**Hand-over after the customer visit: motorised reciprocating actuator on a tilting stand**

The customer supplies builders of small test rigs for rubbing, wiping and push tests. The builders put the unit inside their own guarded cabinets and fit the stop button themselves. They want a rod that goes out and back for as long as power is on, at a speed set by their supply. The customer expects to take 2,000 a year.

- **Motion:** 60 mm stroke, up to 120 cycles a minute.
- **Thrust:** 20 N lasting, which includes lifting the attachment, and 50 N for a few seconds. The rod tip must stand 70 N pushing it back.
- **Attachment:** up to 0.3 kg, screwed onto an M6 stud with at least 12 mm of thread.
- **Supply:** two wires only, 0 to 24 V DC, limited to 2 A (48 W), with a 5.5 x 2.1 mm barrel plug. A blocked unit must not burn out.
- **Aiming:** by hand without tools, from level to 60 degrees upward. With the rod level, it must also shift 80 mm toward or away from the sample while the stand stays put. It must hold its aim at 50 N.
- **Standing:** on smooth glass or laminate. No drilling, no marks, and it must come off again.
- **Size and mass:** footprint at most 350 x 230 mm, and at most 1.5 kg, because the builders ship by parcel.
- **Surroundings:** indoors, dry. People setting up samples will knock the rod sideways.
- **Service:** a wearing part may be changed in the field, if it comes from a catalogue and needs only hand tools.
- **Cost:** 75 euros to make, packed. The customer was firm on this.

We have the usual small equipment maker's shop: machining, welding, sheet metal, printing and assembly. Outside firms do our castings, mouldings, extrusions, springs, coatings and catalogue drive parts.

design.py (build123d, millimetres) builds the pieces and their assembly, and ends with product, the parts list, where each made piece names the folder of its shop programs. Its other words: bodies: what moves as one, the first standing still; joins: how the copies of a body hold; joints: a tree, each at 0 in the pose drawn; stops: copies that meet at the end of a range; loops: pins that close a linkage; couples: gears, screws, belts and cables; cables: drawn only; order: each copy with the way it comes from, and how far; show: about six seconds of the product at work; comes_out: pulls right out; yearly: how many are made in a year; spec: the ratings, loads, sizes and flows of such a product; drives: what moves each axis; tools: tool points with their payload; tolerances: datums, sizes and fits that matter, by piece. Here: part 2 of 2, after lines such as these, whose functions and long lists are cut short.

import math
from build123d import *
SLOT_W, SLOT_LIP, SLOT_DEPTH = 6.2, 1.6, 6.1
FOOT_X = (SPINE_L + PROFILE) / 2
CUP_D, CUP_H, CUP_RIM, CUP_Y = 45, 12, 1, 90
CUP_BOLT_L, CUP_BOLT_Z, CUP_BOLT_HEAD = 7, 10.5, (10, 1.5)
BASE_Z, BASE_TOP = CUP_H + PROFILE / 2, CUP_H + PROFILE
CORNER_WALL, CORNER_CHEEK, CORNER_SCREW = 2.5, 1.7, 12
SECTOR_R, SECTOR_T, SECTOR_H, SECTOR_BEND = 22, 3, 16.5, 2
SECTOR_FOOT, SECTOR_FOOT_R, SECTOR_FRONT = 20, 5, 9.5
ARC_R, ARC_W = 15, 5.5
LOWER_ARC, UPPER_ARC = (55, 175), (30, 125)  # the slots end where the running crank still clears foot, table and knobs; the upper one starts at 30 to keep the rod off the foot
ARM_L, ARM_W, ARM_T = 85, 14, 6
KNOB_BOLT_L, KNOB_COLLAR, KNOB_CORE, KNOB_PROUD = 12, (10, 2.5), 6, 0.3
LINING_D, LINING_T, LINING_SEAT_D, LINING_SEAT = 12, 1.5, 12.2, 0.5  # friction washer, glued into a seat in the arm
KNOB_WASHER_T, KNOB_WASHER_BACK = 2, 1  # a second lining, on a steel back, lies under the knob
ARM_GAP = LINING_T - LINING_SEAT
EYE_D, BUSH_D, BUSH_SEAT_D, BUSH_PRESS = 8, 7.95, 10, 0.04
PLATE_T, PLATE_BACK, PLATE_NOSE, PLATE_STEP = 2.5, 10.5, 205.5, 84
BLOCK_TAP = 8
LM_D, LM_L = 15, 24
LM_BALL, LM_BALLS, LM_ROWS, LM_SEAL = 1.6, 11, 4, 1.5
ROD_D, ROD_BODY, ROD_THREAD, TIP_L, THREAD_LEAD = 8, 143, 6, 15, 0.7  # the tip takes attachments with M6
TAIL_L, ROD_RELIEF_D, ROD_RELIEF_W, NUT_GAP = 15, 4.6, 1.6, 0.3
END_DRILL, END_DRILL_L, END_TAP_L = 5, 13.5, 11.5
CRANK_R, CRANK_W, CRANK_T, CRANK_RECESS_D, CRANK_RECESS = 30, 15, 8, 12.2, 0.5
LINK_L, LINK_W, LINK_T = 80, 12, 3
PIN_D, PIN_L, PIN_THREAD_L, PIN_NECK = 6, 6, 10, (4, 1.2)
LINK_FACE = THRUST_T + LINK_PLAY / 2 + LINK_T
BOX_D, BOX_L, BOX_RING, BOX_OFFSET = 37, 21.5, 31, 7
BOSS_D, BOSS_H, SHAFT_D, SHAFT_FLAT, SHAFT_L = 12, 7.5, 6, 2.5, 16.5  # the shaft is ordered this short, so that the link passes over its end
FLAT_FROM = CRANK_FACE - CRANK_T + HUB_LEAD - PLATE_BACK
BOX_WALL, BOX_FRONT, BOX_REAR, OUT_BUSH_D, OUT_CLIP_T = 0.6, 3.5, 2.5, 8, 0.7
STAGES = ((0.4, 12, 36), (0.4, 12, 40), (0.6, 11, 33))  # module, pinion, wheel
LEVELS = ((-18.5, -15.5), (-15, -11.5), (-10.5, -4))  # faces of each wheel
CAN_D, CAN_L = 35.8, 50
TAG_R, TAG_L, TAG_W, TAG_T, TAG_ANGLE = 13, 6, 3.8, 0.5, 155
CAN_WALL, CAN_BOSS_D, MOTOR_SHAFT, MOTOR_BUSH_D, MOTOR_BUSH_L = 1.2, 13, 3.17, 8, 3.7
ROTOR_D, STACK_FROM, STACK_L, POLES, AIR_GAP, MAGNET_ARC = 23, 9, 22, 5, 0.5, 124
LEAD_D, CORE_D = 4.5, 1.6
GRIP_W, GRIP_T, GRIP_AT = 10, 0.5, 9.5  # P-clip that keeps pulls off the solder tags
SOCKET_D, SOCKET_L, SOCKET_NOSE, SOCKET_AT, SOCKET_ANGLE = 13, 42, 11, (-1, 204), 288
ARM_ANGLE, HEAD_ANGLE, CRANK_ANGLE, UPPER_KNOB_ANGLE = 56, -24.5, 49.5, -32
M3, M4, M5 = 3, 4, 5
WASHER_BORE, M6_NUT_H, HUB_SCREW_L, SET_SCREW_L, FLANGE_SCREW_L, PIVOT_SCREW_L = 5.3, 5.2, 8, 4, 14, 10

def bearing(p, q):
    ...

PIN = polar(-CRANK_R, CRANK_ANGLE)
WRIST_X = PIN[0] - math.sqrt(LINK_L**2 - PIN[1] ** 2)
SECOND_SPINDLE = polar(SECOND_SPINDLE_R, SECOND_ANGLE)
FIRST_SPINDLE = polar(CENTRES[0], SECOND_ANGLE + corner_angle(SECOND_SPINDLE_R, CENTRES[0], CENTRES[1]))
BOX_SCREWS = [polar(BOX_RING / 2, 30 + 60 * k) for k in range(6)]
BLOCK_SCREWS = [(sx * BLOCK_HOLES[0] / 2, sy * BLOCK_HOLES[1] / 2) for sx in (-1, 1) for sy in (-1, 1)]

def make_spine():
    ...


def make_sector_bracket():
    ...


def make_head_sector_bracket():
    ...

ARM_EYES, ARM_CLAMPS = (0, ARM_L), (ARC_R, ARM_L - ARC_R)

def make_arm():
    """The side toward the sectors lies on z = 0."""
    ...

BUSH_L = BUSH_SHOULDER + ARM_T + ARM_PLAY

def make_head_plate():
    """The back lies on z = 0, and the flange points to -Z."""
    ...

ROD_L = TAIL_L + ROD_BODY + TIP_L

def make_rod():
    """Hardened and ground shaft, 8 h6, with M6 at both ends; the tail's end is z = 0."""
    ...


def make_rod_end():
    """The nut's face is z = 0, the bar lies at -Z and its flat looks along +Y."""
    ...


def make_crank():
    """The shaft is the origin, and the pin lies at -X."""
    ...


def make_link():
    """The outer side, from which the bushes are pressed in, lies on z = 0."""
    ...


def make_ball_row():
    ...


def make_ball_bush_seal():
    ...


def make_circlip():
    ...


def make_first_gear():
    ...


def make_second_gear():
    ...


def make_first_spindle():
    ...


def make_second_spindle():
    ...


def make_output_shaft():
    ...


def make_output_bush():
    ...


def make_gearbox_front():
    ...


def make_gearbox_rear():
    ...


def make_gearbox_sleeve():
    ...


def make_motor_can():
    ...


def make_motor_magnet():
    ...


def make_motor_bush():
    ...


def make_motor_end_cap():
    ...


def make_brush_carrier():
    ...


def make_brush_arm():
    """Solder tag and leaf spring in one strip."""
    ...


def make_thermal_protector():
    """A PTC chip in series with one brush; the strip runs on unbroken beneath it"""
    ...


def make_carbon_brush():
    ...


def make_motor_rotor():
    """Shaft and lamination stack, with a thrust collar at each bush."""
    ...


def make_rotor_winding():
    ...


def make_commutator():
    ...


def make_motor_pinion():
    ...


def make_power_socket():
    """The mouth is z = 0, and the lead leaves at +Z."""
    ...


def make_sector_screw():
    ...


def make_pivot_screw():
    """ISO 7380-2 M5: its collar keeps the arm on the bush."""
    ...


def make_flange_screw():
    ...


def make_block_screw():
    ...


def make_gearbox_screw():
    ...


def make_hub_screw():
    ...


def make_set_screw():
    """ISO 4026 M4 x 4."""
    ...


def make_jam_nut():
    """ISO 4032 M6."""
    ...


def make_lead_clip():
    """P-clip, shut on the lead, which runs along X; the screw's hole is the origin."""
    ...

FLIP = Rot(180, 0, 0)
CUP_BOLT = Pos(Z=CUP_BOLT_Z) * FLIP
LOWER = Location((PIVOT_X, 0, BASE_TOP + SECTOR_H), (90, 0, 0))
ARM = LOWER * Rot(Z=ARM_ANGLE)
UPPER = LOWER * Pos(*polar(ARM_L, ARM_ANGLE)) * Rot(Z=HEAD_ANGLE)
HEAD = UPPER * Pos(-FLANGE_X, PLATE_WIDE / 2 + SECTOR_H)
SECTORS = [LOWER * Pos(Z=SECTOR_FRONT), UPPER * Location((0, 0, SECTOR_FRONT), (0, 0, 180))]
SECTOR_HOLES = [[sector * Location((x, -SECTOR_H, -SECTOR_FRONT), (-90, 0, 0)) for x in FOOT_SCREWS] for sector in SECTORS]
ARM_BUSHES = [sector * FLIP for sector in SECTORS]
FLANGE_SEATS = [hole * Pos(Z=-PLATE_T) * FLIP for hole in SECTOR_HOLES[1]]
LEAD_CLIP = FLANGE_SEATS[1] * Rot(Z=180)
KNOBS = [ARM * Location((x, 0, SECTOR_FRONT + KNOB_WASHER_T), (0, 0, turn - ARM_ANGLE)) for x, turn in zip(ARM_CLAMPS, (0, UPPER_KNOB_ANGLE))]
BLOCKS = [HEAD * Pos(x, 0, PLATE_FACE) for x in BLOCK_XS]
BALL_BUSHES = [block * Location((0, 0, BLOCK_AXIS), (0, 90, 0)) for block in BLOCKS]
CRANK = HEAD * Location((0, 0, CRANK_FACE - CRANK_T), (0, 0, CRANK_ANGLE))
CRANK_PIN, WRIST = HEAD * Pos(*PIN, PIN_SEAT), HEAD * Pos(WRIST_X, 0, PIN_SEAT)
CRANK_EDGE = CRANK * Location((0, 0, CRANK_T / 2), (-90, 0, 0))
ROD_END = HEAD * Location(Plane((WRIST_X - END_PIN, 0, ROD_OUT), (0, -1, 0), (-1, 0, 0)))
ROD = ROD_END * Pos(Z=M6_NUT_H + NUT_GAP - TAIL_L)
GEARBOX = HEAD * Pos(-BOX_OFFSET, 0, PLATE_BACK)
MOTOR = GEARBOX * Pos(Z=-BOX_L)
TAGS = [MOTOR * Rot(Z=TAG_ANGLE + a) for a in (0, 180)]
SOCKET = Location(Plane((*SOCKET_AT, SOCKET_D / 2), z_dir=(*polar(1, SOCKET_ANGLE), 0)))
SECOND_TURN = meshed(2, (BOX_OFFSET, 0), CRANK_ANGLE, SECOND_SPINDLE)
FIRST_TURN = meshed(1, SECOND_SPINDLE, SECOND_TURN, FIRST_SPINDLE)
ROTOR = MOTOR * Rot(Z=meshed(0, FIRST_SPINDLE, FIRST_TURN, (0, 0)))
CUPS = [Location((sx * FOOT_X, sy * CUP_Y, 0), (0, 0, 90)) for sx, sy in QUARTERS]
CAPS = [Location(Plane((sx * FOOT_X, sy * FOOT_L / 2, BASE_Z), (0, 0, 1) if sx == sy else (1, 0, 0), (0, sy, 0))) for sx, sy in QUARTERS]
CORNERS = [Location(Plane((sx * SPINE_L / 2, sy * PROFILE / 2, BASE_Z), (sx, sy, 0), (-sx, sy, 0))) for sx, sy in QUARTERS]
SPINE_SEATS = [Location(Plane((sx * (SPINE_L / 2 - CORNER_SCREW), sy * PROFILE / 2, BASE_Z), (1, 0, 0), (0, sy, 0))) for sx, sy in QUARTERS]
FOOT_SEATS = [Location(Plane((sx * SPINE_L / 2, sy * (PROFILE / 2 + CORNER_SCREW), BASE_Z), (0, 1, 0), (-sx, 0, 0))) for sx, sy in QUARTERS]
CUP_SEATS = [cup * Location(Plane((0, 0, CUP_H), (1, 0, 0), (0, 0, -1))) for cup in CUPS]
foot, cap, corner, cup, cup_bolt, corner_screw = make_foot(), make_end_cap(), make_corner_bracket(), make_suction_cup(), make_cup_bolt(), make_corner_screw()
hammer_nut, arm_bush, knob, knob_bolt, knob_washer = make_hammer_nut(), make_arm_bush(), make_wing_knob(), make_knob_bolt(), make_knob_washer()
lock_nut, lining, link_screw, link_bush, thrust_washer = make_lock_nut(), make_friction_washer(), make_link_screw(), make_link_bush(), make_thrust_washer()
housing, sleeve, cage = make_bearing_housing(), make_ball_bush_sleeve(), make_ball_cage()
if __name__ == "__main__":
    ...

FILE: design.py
    ball_row, seal, circlip = make_ball_row(), make_ball_bush_seal(), make_circlip()
    magnet, motor_bush, brush_arm, brush = make_motor_magnet(), make_motor_bush(), make_brush_arm(), make_carbon_brush()
    sector_screw, pivot_screw, flange_screw = make_sector_screw(), make_pivot_screw(), make_flange_screw()
    block_screw, gearbox_screw, hub_screw = make_block_screw(), make_gearbox_screw(), make_hub_screw()
    assembly = Compound(children=[
        Location((0, 0, BASE_Z), (0, 90, 0)) * make_spine(),  # Spine-1
        *[Location((sx * FOOT_X, 0, BASE_Z), (90, 0, 0)) * foot for sx in (-1, 1)],  # Foot
        *[place * cap for place in CAPS],  # End cap
        *[place * corner for place in CORNERS],  # Corner bracket
        *[seat * Pos(Z=CORNER_WALL) * corner_screw for seat in SPINE_SEATS + FOOT_SEATS],  # Corner screw
        *[seat * Pos(Z=-SLOT_LIP) * hammer_nut for seat in SPINE_SEATS + FOOT_SEATS + CUP_SEATS + SECTOR_HOLES[0]],  # Hammer nut
        *[place * cup for place in CUPS],  # Suction cup
        *[place * CUP_BOLT * cup_bolt for place in CUPS],  # Cup bolt
        SECTORS[0] * make_sector_bracket(),  # Sector bracket-1
        SECTORS[1] * make_head_sector_bracket(),  # Head sector bracket-1
        *[hole * Pos(Z=SECTOR_T) * sector_screw for hole in SECTOR_HOLES[0]],  # Sector screw
        ARM * Pos(Z=SECTOR_FRONT - SECTOR_T - ARM_GAP) * FLIP * make_arm(),  # Arm-1
        *[place * arm_bush for place in ARM_BUSHES],  # Arm bush
        *[place * Pos(Z=BUSH_L) * pivot_screw for place in ARM_BUSHES],  # Pivot screw, thread lock
        *[place * Pos(Z=-KNOB_WASHER_T - SECTOR_T - LINING_T) * lining for place in KNOBS],  # Friction washer
        *[place * Pos(Z=-KNOB_WASHER_T) * knob_washer for place in KNOBS],  # Knob washer
        *[place * knob for place in KNOBS],  # Wing knob
        *[place * knob_bolt for place in KNOBS],  # Knob bolt
        HEAD * Pos(Z=PLATE_BACK) * make_head_plate(),  # Head plate-1
        *[hole * Pos(Z=SECTOR_T) * flange_screw for hole in SECTOR_HOLES[1]],  # Flange screw
        *[seat * Pos(Z=lift) * lock_nut for seat, lift in zip(FLANGE_SEATS, (0, 2 * GRIP_T))],  # Flange nut
        LEAD_CLIP * make_lead_clip(),  # Lead clip-1
        *[place * housing for place in BLOCKS],  # Bearing housing
        *[place * Pos(*p, -PLATE_T) * FLIP * block_screw for place in BLOCKS for p in BLOCK_SCREWS],  # Block screw, thread lock
        *[place * sleeve for place in BALL_BUSHES],  # Ball bush sleeve
        *[place * cage for place in BALL_BUSHES],  # Ball cage
        *[place * Rot(Z=360 * k / LM_ROWS) * ball_row for place in BALL_BUSHES for k in range(LM_ROWS)],  # Ball row
        *[place * Rot(X=a) * seal for place in BALL_BUSHES for a in (0, 180)],  # Ball bush seal
        *[place * Rot(X=a) * Location((0, 0, LM_L / 2), (0, 0, 90)) * circlip for place in BALL_BUSHES for a in (0, 180)],  # Circlip
        ROD * make_rod(),  # Rod-1
        ROD_END * Rot(Z=15) * make_jam_nut(),  # Jam nut-1
        ROD_END * make_rod_end(),  # Rod end-1
        WRIST * Location((0, 0, LINK_FACE), (0, 0, bearing((WRIST_X, 0), PIN))) * FLIP * make_link(),  # Link-1
        *[place * Pos(Z=LINK_FACE) * link_bush for place in (CRANK_PIN, WRIST)],  # Link bush
        *[place * thrust_washer for place in (CRANK_PIN, WRIST)],  # Thrust washer
        *[place * link_screw for place in (CRANK_PIN, WRIST)],  # Link screw, thread lock
        CRANK * make_crank(),  # Crank-1
        CRANK_EDGE * Pos(-CRANK_R, 0, M5 / 2 + SET_SCREW_L) * make_set_screw(),  # Set screw-1
        *[CRANK_EDGE * Rot(X=a) * Pos(Z=tip + HUB_SCREW_L) * hub_screw for a, tip in ((0, SHAFT_FLAT), (180, SHAFT_D / 2))],  # Hub screw, thread lock
        *[GEARBOX * Pos(*p, PLATE_T) * gearbox_screw for p in BOX_SCREWS],  # Gearbox screw, thread lock
        GEARBOX * make_gearbox_front(),  # Gearbox front-1
        GEARBOX * make_gearbox_sleeve(),  # Gearbox sleeve-1
        GEARBOX * make_gearbox_rear(),  # Gearbox rear-1
        GEARBOX * Pos(BOX_OFFSET, 0) * make_output_bush(),  # Output bush-1
        GEARBOX * Location((BOX_OFFSET, 0, 0), (0, 0, CRANK_ANGLE)) * make_output_shaft(),  # Output shaft-1
        GEARBOX * Pos(*SECOND_SPINDLE) * make_second_spindle(),  # Second spindle-1
        GEARBOX * Pos(*SECOND_SPINDLE) * Rot(Z=SECOND_TURN) * make_second_gear(),  # Second gear-1
        GEARBOX * Pos(*FIRST_SPINDLE) * make_first_spindle(),  # First spindle-1
        GEARBOX * Pos(*FIRST_SPINDLE) * Rot(Z=FIRST_TURN) * make_first_gear(),  # First gear-1
        MOTOR * make_motor_can(),  # Motor can-1
        *[MOTOR * Rot(Z=a - MAGNET_ARC / 2) * magnet for a in (0, 180)],  # Motor magnet
        *[MOTOR * Pos(Z=z) * motor_bush for z in (-CAN_WALL, CAN_WALL - CAN_L - MOTOR_BUSH_L)],  # Motor bush
        TAGS[0] * make_motor_end_cap(),  # Motor end cap-1
        TAGS[0] * make_brush_carrier(),  # Brush carrier-1
        *[place * brush_arm for place in TAGS],  # Brush arm with terminal
        *[place * brush for place in TAGS],  # Carbon brush
        TAGS[0] * make_thermal_protector(),  # Thermal protector-1
        ROTOR * make_motor_rotor(),  # Motor rotor-1
        ROTOR * make_rotor_winding(),  # Rotor winding-1
        ROTOR * make_commutator(),  # Commutator-1
        ROTOR * make_motor_pinion(),  # Motor pinion-1
        SOCKET * make_power_socket(),  # Power socket-1
    ])


# ---------------------------------------------------------------- product

def at(place, x=0, y=0, z=0):
    return [round(v, 3) for v in (place * Pos(x, y, z)).position]


def way(place, x, y, z):
    return [round(v, 5) for v in (place * Pos(x, y, z)).position - place.position]


def copies(piece, *numbers):
    return [f"{piece}-{n}" for n in numbers]


def made(folder, material, finish):
    return {"folder": folder, "material": material, "finish": finish}


def tapped(d, pitch, start, end):
    return {"male": False, "d": d, "pitch": pitch, "from": list(start), "to": list(end)}


def threaded(d, pitch, start, end):
    return {**tapped(d, pitch, start, end), "male": True}


GEAR_MOTOR = ("gear motor 24 V DC, 120 rpm, 0.7 N m at 0.65 A, stalls with 2.2 N m at 1.8 A: brushed motor 545 with varistor suppression and PTC thermal protector, "
              f"37 mm spur gearbox 30:1, 6 mm D shaft ordered {SHAFT_L} long with {SHAFT_L - FLAT_FROM:.1f} of flat")
BLOCK_UNIT = "housed linear ball bush SC8UU, block 34 x 30 x 22, 274 N"
CUP_UNIT = "suction cup 45 mm, clear soft PVC, with M5 stud, holds 40 N"
KNOB_UNIT = f"wing knob 40 mm with steel collar and stud M5 x {KNOB_BOLT_L}"
LINK_SCREW, HUB_SCREW, BOX_SCREW, BLOCK_SCREW, PIVOT_SCREW = [f"{name} screw, thread lock" for name in ("Link", "Hub", "Gearbox", "Block", "Pivot")]


def plated(standard):
    return {"bought": standard, "finish": "zinc steel"}


def unit(name, material, finish, grams):
    return {"bought": name, "material": material, "finish": finish, "grams": grams}


BLOCK_PARTS = [[f"Bearing housing-{n}", f"Ball bush sleeve-{n}", f"Ball cage-{n}", *copies("Ball row", *range(4 * n - 3, 4 * n + 1)),
                *copies("Ball bush seal", 2 * n - 1, 2 * n), *copies("Circlip", 2 * n - 1, 2 * n)] for n in (1, 2)]
MOTOR_CASE = ["Gearbox front-1", "Gearbox sleeve-1", "Gearbox rear-1", "Output bush-1", "First spindle-1", "Second spindle-1", "Motor can-1", "Motor end cap-1", "Brush carrier-1",
              "Thermal protector-1", *[c for piece in ("Motor magnet", "Motor bush", "Brush arm with terminal", "Carbon brush") for c in copies(piece, 1, 2)]]
ROTOR_PARTS = ["Motor rotor-1", "Rotor winding-1", "Commutator-1", "Motor pinion-1"]
FRONT, BACK, UP, DOWN = [0, -1, 0], [0, 1, 0], [0, 0, 1], [0, 0, -1]
FORWARD, REARWARD, HEAD_UP, HEAD_DOWN = way(HEAD, -1, 0, 0), way(HEAD, 1, 0, 0), way(HEAD, 0, 1, 0), way(HEAD, 0, -1, 0)
LEAD_END, LEAD_WAY = at(TAGS[0], TAG_R + 1.5, 1, -CAN_L - TAG_L - 1.5), way(TAGS[0], 0.15, 0.9, -0.35)
INTO_MOTOR = [-v for v in LEAD_WAY]
SOLDERED = [at(tag, TAG_R, 0, 1 - CAN_L - TAG_L) for tag in TAGS]
AIMED = {"arm tilt": 45, "head tilt": -25}
LOOSE = 180  # half a turn frees a knob
KNOB_OFF = round((KNOB_BOLT_L - KNOB_WASHER_T - SECTOR_T - LINING_T) / 0.8 * 360)
OVERRUN = math.degrees((ARC_W - M5) / 2 / ARC_R)  # a stud passes the centre of its slot's end by this much
UPPER_STUD = ARM_ANGLE - HEAD_ANGLE
ARM_RANGE = [round(LOWER_ARC[0] - OVERRUN - ARM_ANGLE, 1), 97]
HEAD_RANGE = [round(UPPER_STUD - UPPER_ARC[1] - OVERRUN, 1), round(UPPER_STUD - UPPER_ARC[0] + OVERRUN, 1)]
FULL_STROKE = {"crank": -CRANK_ANGLE}


def put(what, direction=None, travel=30):
    return {"put": what, "from": direction, "travel": travel} if direction else {"put": what}


def hinge(name, on, moves, place, **more):
    return {"name": name, "type": "hinge", "on": on, "moves": moves, "at": place, "axis": FRONT, **more}


product = {
    "name": "Reciprocating linear actuator on a tilting stand",
    "yearly": 2000,
    "pieces": {
        "Spine": made("spine", "aluminium 6063-T6", "aluminium"),  # the profile is anodised in mill lengths, before it is sawn
        "Foot": made("foot", "aluminium 6063-T6", "aluminium"),
        "Sector bracket": made("sector_bracket", "steel S355MC", "zinc steel"),
        "Head sector bracket": made("head_sector_bracket", "steel S355MC", "zinc steel"),
        "Arm": {**made("arm", "mild steel S235", "zinc steel"), "threads": [tapped(M5, 0.8, (x, 0, LINING_SEAT), (x, 0, ARM_T)) for x in ARM_CLAMPS]},
        "Arm bush": made("arm_bush", "brass C360", "brass"),
        "Head plate": made("head_plate", "galvanised steel S250GD", "zinc steel"),
        # The shafting is bought hardened, ground and chromed, so the rod's turned ends are bare
        "Rod": {**made("rod", "hardened shaft steel", "chrome"), "threads": [threaded(ROD_THREAD, 1, (0, 0, 0), (0, 0, TAIL_L - ROD_RELIEF_W))]},
        "Rod end": {**made("rod_end", "free-cutting steel 11SMnPb30", "zinc steel"), "threads": [tapped(ROD_THREAD, 1, (0, 0, 0), (0, 0, -END_TAP_L))]},
        "Link": made("link", "galvanised steel DX51D", "zinc steel"),
        "Crank": made("crank", "aluminium 6061-T6", "aluminium"),
        "End cap": unit("end cap for profile 20 x 20, slot 6, with ribbed peg", "PP", "black plastic", 1),
        "Corner bracket": unit("die-cast corner bracket 20 x 20 x 17 for profile 20, slot 6", "aluminium A380", "aluminium", 5),
        "Suction cup": unit(CUP_UNIT, "soft PVC", "clear", 4.5),
        "Cup bolt": {**unit(CUP_UNIT, "mild steel", "zinc steel", 1.8), "threads": [threaded(M5, 0.8, (0, 0, CUP_BOLT_Z - CUP_H), (0, 0, -CUP_BOLT_L))]},
        "Wing knob": unit(KNOB_UNIT, "PA6-GF30", "black plastic", 2.2),
        "Knob bolt": {**unit(KNOB_UNIT, "steel 8.8", "zinc steel", 5.8), "threads": [threaded(M5, 0.8, (0, 0, 0), (0, 0, -KNOB_BOLT_L))]},
        "Corner screw": plated("ISO4762 M5x8"),
        "Hammer nut": {**unit("hammer nut for profile 20, slot 6, M5, steel", "mild steel", "zinc steel", 1), "threads": [tapped(5, 0.8, (0, 0, 1.3), (0, 0, -3.1))]},
        "Sector screw": plated("ISO7380 M5x8"),
        PIVOT_SCREW: {**unit(f"button head screw with collar, ISO 7380-2, M5 x {PIVOT_SCREW_L}", "steel 10.9", "zinc steel", 2.6), "threads": [threaded(M5, 0.8, (0, 0, 0), (0, 0, -PIVOT_SCREW_L))]},
        "Friction washer": unit("friction washer 12 x 5.3 x 1.5, moulded brake lining, friction 0.4 on steel", "phenolic friction lining", "grey plastic", 0.3),
        "Knob washer": unit("steel-backed friction washer 12 x 5 x 2, with 1 mm of brake lining, friction 0.4 on steel", "steel with friction lining", "blackened steel", 0.9),
        "Flange screw": plated(f"ISO7380 M5x{FLANGE_SCREW_L}"),
        "Flange nut": plated("ISO7040 M5"),
        "Lead clip": unit("P-clip for a 4.5 mm cable, band 10 x 0.5, hole for M5", "mild steel", "zinc steel", 1.5),
        BLOCK_SCREW: plated("ISO7380 M4x8"),
        "Jam nut": plated("ISO4032 M6"),
        LINK_SCREW: {**unit(f"low-head shoulder screw {PIN_D} x {PIN_L}, M5, hardened and ground", "alloy steel 10.9", "nickel", 3.8), "threads": [threaded(M5, 0.8, (0, 0, -PIN_NECK[1]), (0, 0, -PIN_THREAD_L))]},
        # At stall a bush bears 4 MPa; pressure times speed stays under 0.15 MPa m/s, against the 0.4 that it takes dry.
        "Link bush": unit("flanged plain bush 6 x 8 x 4, flange 12, plastic", "filled pa6 with solid lubricant", "brown plastic", 0.22),
        "Thrust washer": {"bought": "NYLON M6", "finish": "white plastic"},
        "Set screw": plated("ISO4026 M4x4"),
        HUB_SCREW: plated(f"ISO7045 M3x{HUB_SCREW_L}"),
        BOX_SCREW: plated("ISO7045 M3x5"),
        # Two bushes 30 mm apart take the link's side load: about 31 N and 23 N at the lasting thrust, 109 N and 81 N at 70 N.
        "Bearing housing": {**unit(BLOCK_UNIT, "aluminium", "aluminium", 34), "threads": [tapped(M4, 0.7, (*p, 0), (*p, BLOCK_TAP)) for p in BLOCK_SCREWS]},
        "Circlip": unit(BLOCK_UNIT, "spring steel", "blackened steel", 0.5),
        "Ball bush sleeve": unit(BLOCK_UNIT, "bearing steel", "ground steel", 13),
        "Ball cage": unit(BLOCK_UNIT, "acetal (POM)", "black plastic", 1),
        "Ball row": unit(BLOCK_UNIT, "bearing steel", "ground steel", 0.19),
        "Ball bush seal": unit(BLOCK_UNIT, "rubber NBR", "black rubber", 0.2),
        "Gearbox front": {**unit(GEAR_MOTOR, "zinc", "steel", 28), "threads": [tapped(3, 0.5, (*p, 0), (*p, -BOX_FRONT)) for p in BOX_SCREWS]},
        "Gearbox sleeve": unit(GEAR_MOTOR, "steel", "steel", 12),
        "Gearbox rear": unit(GEAR_MOTOR, "zinc", "zinc steel", 14),
        "Output bush": unit(GEAR_MOTOR, "sintered bronze", "bronze", 2),
        "Output shaft": unit(GEAR_MOTOR, "hardened steel", "steel", 20),
        "Second spindle": unit(GEAR_MOTOR, "hardened steel", "ground steel", 0.6),
        "Second gear": unit(GEAR_MOTOR, "hardened steel", "steel", 7),
        "First spindle": unit(GEAR_MOTOR, "hardened steel", "ground steel", 0.8),
        "First gear": unit(GEAR_MOTOR, "hardened steel", "steel", 4),
        "Motor can": unit(GEAR_MOTOR, "steel", "zinc steel", 60),
        "Motor magnet": unit(GEAR_MOTOR, "ferrite", "dark grey paint", 19),
        "Motor bush": unit(GEAR_MOTOR, "sintered bronze", "bronze", 1),
        "Motor end cap": unit(GEAR_MOTOR, "steel", "zinc steel", 9),
        "Brush carrier": unit(GEAR_MOTOR, "PA6", "white plastic", 3),
        "Brush arm with terminal": unit(GEAR_MOTOR, "phosphor bronze", "tin", 0.5),
        "Carbon brush": unit(GEAR_MOTOR, "carbon", "black paint", 0.3),
        "Thermal protector": unit(GEAR_MOTOR, "polymer PTC in nickel foil", "tin", 0.1),
        "Motor rotor": unit(GEAR_MOTOR, "electrical steel", "steel", 40),
        "Rotor winding": unit(GEAR_MOTOR, "copper", "copper", 25),
        "Commutator": unit(GEAR_MOTOR, "copper", "copper", 3),
        "Motor pinion": unit(GEAR_MOTOR, "brass", "brass", 0.3),
        "Power socket": unit("in-line DC barrel socket 5.5 x 2.1 on a two-core lead, 24 V 3 A", "PVC", "black plastic", 8),
    },
    "bodies": {
        "base": [],
        "arm": ["Arm-1", *copies("Friction washer", 1, 2)],
        "lower knob": ["Wing knob-1", "Knob bolt-1", "Knob washer-1"],
        "upper knob": ["Wing knob-2", "Knob bolt-2", "Knob washer-2"],
        "head": ["Head plate-1", "Head sector bracket-1", "Arm bush-2", f"{PIVOT_SCREW}-2", *copies("Flange screw", 1, 2), *copies("Flange nut", 1, 2),
                 "Lead clip-1", *BLOCK_PARTS[0], *BLOCK_PARTS[1], *copies(BLOCK_SCREW, *range(1, 9)), *MOTOR_CASE, *copies(BOX_SCREW, *range(1, 7))],
        "crank": ["Crank-1", "Output shaft-1", *copies(HUB_SCREW, 1, 2), "Thrust washer-1", f"{LINK_SCREW}-1", "Set screw-1"],
        "link": ["Link-1", *copies("Link bush", 1, 2)],
        "rod": ["Rod-1", "Jam nut-1", "Rod end-1", "Thrust washer-2", f"{LINK_SCREW}-2"],
        "second gear": ["Second gear-1"],
        "first gear": ["First gear-1"],
        "rotor": ROTOR_PARTS,
    },
    "joins": [
        *[[f"End cap-{n}", f"Foot-{(n + 1) // 2}", "press"] for n in (1, 2, 3, 4)],  # the ribs are drawn as moulded, before the bore crushes them
        ["Arm bush-1", "Sector bracket-1", "press"],
        ["Arm bush-2", "Head sector bracket-1", "press"],
        *[[f"Friction washer-{n}", "Arm-1", "glue"] for n in (1, 2)],
        *[[f"Link bush-{n}", "Link-1", "press"] for n in (1, 2)],
    ],
    "joints": [
        # Finger-tight, at 1.2 N m, a knob squeezes its sector between two linings with 1,120 N and holds 13.4 N m.
        # The lower joint carries 2.6 N m at the lasting thrust, and 8.2 N m at a stall in mid stroke; a rod blocked near dead centre makes it slip, which spares the gears.
        # The crank turns freely at every setting of the two slots. The lower slot gives 120 degrees; the arm's range ends where the rod at full stroke comes down on the table.
        hinge("arm tilt", "base", "arm", at(LOWER), range=ARM_RANGE, after={**FULL_STROKE, "upper knob": LOOSE, "head tilt": -45, "lower knob": LOOSE}, holds_by=["Friction washer-1", "Sector bracket-1"]),
        hinge("head tilt", "arm", "head", at(UPPER), range=HEAD_RANGE, after={**FULL_STROKE, "arm tilt": 0, "upper knob": LOOSE}, holds_by=["Friction washer-2", "Head sector bracket-1"]),
        *[{"name": name, "type": "screw", "on": "arm", "moves": name, "at": at(place), "axis": FRONT, "pitch": 0.8, "range": [0, KNOB_OFF], "comes_out": True}
          for name, place in zip(("lower knob", "upper knob"), KNOBS)],
        hinge("crank", "head", "crank", at(CRANK), after={"arm tilt": 0, "head tilt": 0}),
        hinge("crank pin", "crank", "link", at(CRANK_PIN)),
        {"name": "rod", "type": "slide", "on": "head", "moves": "rod", "at": at(BALL_BUSHES[0]), "axis": FORWARD, "range": [WRIST_X + LINK_L - CRANK_R, WRIST_X + LINK_L + CRANK_R]},
        hinge("second gear", "head", "second gear", at(GEARBOX, *SECOND_SPINDLE, LEVELS[1][1])),
        hinge("first gear", "head", "first gear", at(GEARBOX, *FIRST_SPINDLE, LEVELS[0][1])),
        hinge("rotor", "head", "rotor", at(MOTOR, z=-CAN_L / 2)),
    ],
    "stops": [{"joint": "arm tilt", "at": ARM_RANGE[0], "between": ["Knob bolt-1", "Sector bracket-1"]},
              *[{"joint": "head tilt", "at": end, "between": ["Knob bolt-2", "Head sector bracket-1"]} for end in HEAD_RANGE]],
    "loops": [{"between": ["link", "rod"], "at": at(WRIST), "axis": FRONT}],
    "couples": [
        {"follows": "second gear", "drive": "crank", "ratio": -STAGES[2][2] / STAGES[2][1], "between": ["Second gear-1", "Output shaft-1"]},
        {"follows": "first gear", "drive": "second gear", "ratio": -STAGES[1][2] / STAGES[1][1], "between": ["First gear-1", "Second gear-1"]},
        {"follows": "rotor", "drive": "first gear", "ratio": -STAGES[0][2] / STAGES[0][1], "between": ["Motor pinion-1", "First gear-1"]},
    ],
    "drives": [{"joint": "crank", "by": ["Motor can-1", "Motor rotor-1"], "rated": 0.7, "peak": 2.2, "speed": 720, "brake": False}],
    "tools": [{"on": "Rod-1", "at": at(ROD, z=ROD_L), "payload_kg": 0.3}],
    # Supply: one rail, 0 to 24 V DC at 2 A, from a separate mains adapter that holds the speed dial, the switch and the current limit.
    # Gear motor: on that rail through the barrel socket and one lead of 2 x 0.5 mm2, whose cores are soldered to the two brush terminals.
    # It draws 0.65 A at its rated torque and 1.8 A at stall, so rail and socket bear its peak.
    # Its PTC protector holds 0.75 A, and cuts a motor stalled at 24 V off within about 10 s, until the power is taken away; below about 10 V it may not trip at all.
    # A clip on the head's flange grips the lead, so the tags feel neither a pull nor the head's tilting.
    # The machine has no brake, encoder, sensor, stop button, guard or fan.
    "cables": [
        {"d": LEAD_D, "finish": "black plastic", "through": [
            ["head", LEAD_END, LEAD_WAY], ["head", [124, 75, 113], [-0.25, 0.35, -0.9]], ["head", [101, 78, 74], [-0.7, -0.55, -0.4]],
            ["head", [95, 56, 66], [0.35, -0.9, -0.15]], ["head", [111, 19, 119], [0, -0.4, 0.9]],
            *[["head", at(LEAD_CLIP, x, GRIP_AT, LEAD_D / 2 + GRIP_T), FORWARD] for x in (GRIP_W / 2, -GRIP_W / 2)],
            ["head", [63, 22, 146], [-0.6, 0.65, -0.45]], ["base", [33, 118, 20], [-0.25, 0.75, -0.6]], ["base", at(SOCKET, z=SOCKET_L), way(SOCKET, 0, 0, -1)]]},
        {"d": CORE_D, "finish": "white plastic", "through": [["head", LEAD_END, INTO_MOTOR], ["head", SOLDERED[0], way(TAGS[0], -0.4, -0.3, 0.9)]]},
        {"d": CORE_D, "finish": "black plastic", "through": [
            ["head", LEAD_END, INTO_MOTOR], ["head", at(TAGS[0], 3, -9, -CAN_L - TAG_L), way(TAGS[0], -1, 0, 0)], ["head", SOLDERED[1], way(TAGS[0], -0.6, 0.8, 0)]]},
    ],
    # The socket comes moulded on the lead, which goes through the clip before its nut is tightened and is soldered last
    "order": [
        {"group": "left foot", "steps": [put(["Foot-1"]), put(copies("Hammer nut", 5), FRONT, 90), put(copies("Hammer nut", 6), BACK, 90), put(["Hammer nut-9"], FRONT, 45), put(["Hammer nut-10"], BACK, 45)]},
        {"group": "right foot", "steps": [put(["Foot-2"]), put(copies("Hammer nut", 7), FRONT, 90), put(copies("Hammer nut", 8), BACK, 90), put(["Hammer nut-11"], FRONT, 45), put(["Hammer nut-12"], BACK, 45)]},
        put(["Spine-1"]),
        put(["Hammer nut-13"], [1, 0, 0], 100), put(["Hammer nut-14"], [1, 0, 0], 70),
        put(copies("Hammer nut", 1, 2), [-1, 0, 0], 20), put(copies("Hammer nut", 3, 4), [1, 0, 0], 20),
        put(["@left foot"], [-1, 0, 0]), put(["@right foot"], [1, 0, 0]),
        *[put([f"Corner bracket-{n}"], way(place, 0, 0, 1)) for n, place in enumerate(CORNERS, 1)],
        *[put([f"Corner screw-{n}"], way(seat, 0, 0, 1), 25) for n, seat in enumerate(SPINE_SEATS + FOOT_SEATS, 1)],
        *[put([f"Suction cup-{n}", f"Cup bolt-{n}"], DOWN, 10) for n in (1, 2, 3, 4)],
        put(copies("End cap", 1, 3), FRONT, 10), put(copies("End cap", 2, 4), BACK, 10),
        {"group": "lower sector", "steps": [put(["Sector bracket-1"]), put(["Arm bush-1"], FRONT)]},
        {"group": "upper sector", "steps": [put(["Head sector bracket-1"]), put(["Arm bush-2"], FRONT)]},
        {"group": "arm", "steps": [put(["Arm-1"]), put(copies("Friction washer", 1, 2), FRONT)]},
        {"group": "link", "steps": [put(["Link-1"]), put(copies("Link bush", 1, 2), FRONT)]},
        *[{"group": f"knob {n}", "steps": [put([f"Wing knob-{n}", f"Knob bolt-{n}"]), put([f"Knob washer-{n}"], BACK)]} for n in (1, 2)],
        put(["@lower sector"], UP), put(copies("Sector screw", 1, 2), UP),
        put(["@arm"], BACK), put([f"{PIVOT_SCREW}-1"], BACK), put(["@knob 1"], FRONT),
        {"group": "head", "steps": [
            put(["Head plate-1"]),
            put(["@upper sector"], HEAD_DOWN), put(copies("Flange screw", 1, 2), HEAD_DOWN), put(["Lead clip-1"], HEAD_UP), put(copies("Flange nut", 1, 2), HEAD_UP),
            *[put(parts, FRONT) for parts in BLOCK_PARTS], put(copies(BLOCK_SCREW, *range(1, 9)), BACK),
            put([*MOTOR_CASE, *ROTOR_PARTS, "First gear-1", "Second gear-1", "Output shaft-1"], BACK), put(copies(BOX_SCREW, *range(1, 7)), FRONT),
            put(["Rod-1"], FORWARD, 100), put(["Jam nut-1"], REARWARD, 20), put(["Rod end-1"], REARWARD, 15),
            put(["Crank-1"], FRONT), put([f"{HUB_SCREW}-2"], way(CRANK, 0, -1, 0), 10), put([f"{HUB_SCREW}-1"], way(CRANK, 0, 1, 0), 10),
            put(copies("Thrust washer", 1, 2), FRONT), put(["@link"], FRONT), put(copies(LINK_SCREW, 1, 2), FRONT),
            put(["Set screw-1"], way(CRANK, 0, 1, 0), 10)]},
        put(["@head"], FRONT, 40), put([f"{PIVOT_SCREW}-2"], BACK), put(["@knob 2"], FRONT),
        put(["Power socket-1"], UP),
    ],
    "show": [
        {"move": {"crank": 720, "arm tilt": 0, "head tilt": 0}, "seconds": 2, "steady": True},
        {"move": {"lower knob": LOOSE, "upper knob": LOOSE}, "seconds": 0.5},
        {"move": AIMED, "seconds": 1.5},
        {"move": {"lower knob": 0, "upper knob": 0}, "seconds": 0.5},
        {"move": {"crank": 1800, **AIMED}, "seconds": 2.5, "steady": True},
    ],
    "tolerances": {
        "Link": {"general": "ISO 2768-mK", "datums": [[LINK_L / 2, 0, 0]], "features": [{"at": [x, 0, LINK_T / 2], "d": EYE_D, "size": "H7"} for x in (0, LINK_L)]},
    },
    "spec": {
        "grams": 1290,
        "volts": 24,
        "watts": 48,  # at the adapter's current limit
        "loads": [{"on": "Rod-1", "newtons": 70, "way": REARWARD, "at": at(ROD, z=ROD_L)}],
        "mates": [["Rod-1", "M6"]],
        "work": [{"drive": "crank", "by": "motor", "out": "rod", "travel": 2 * CRANK_R, "newtons": newtons, "rated": torque} for newtons, torque in (
            (20, 700),  # the lasting thrust, on the rated torque
            (50, 2200))],  # the peak thrust, on the stall torque: for some seconds only, until the protector trips
    },
}
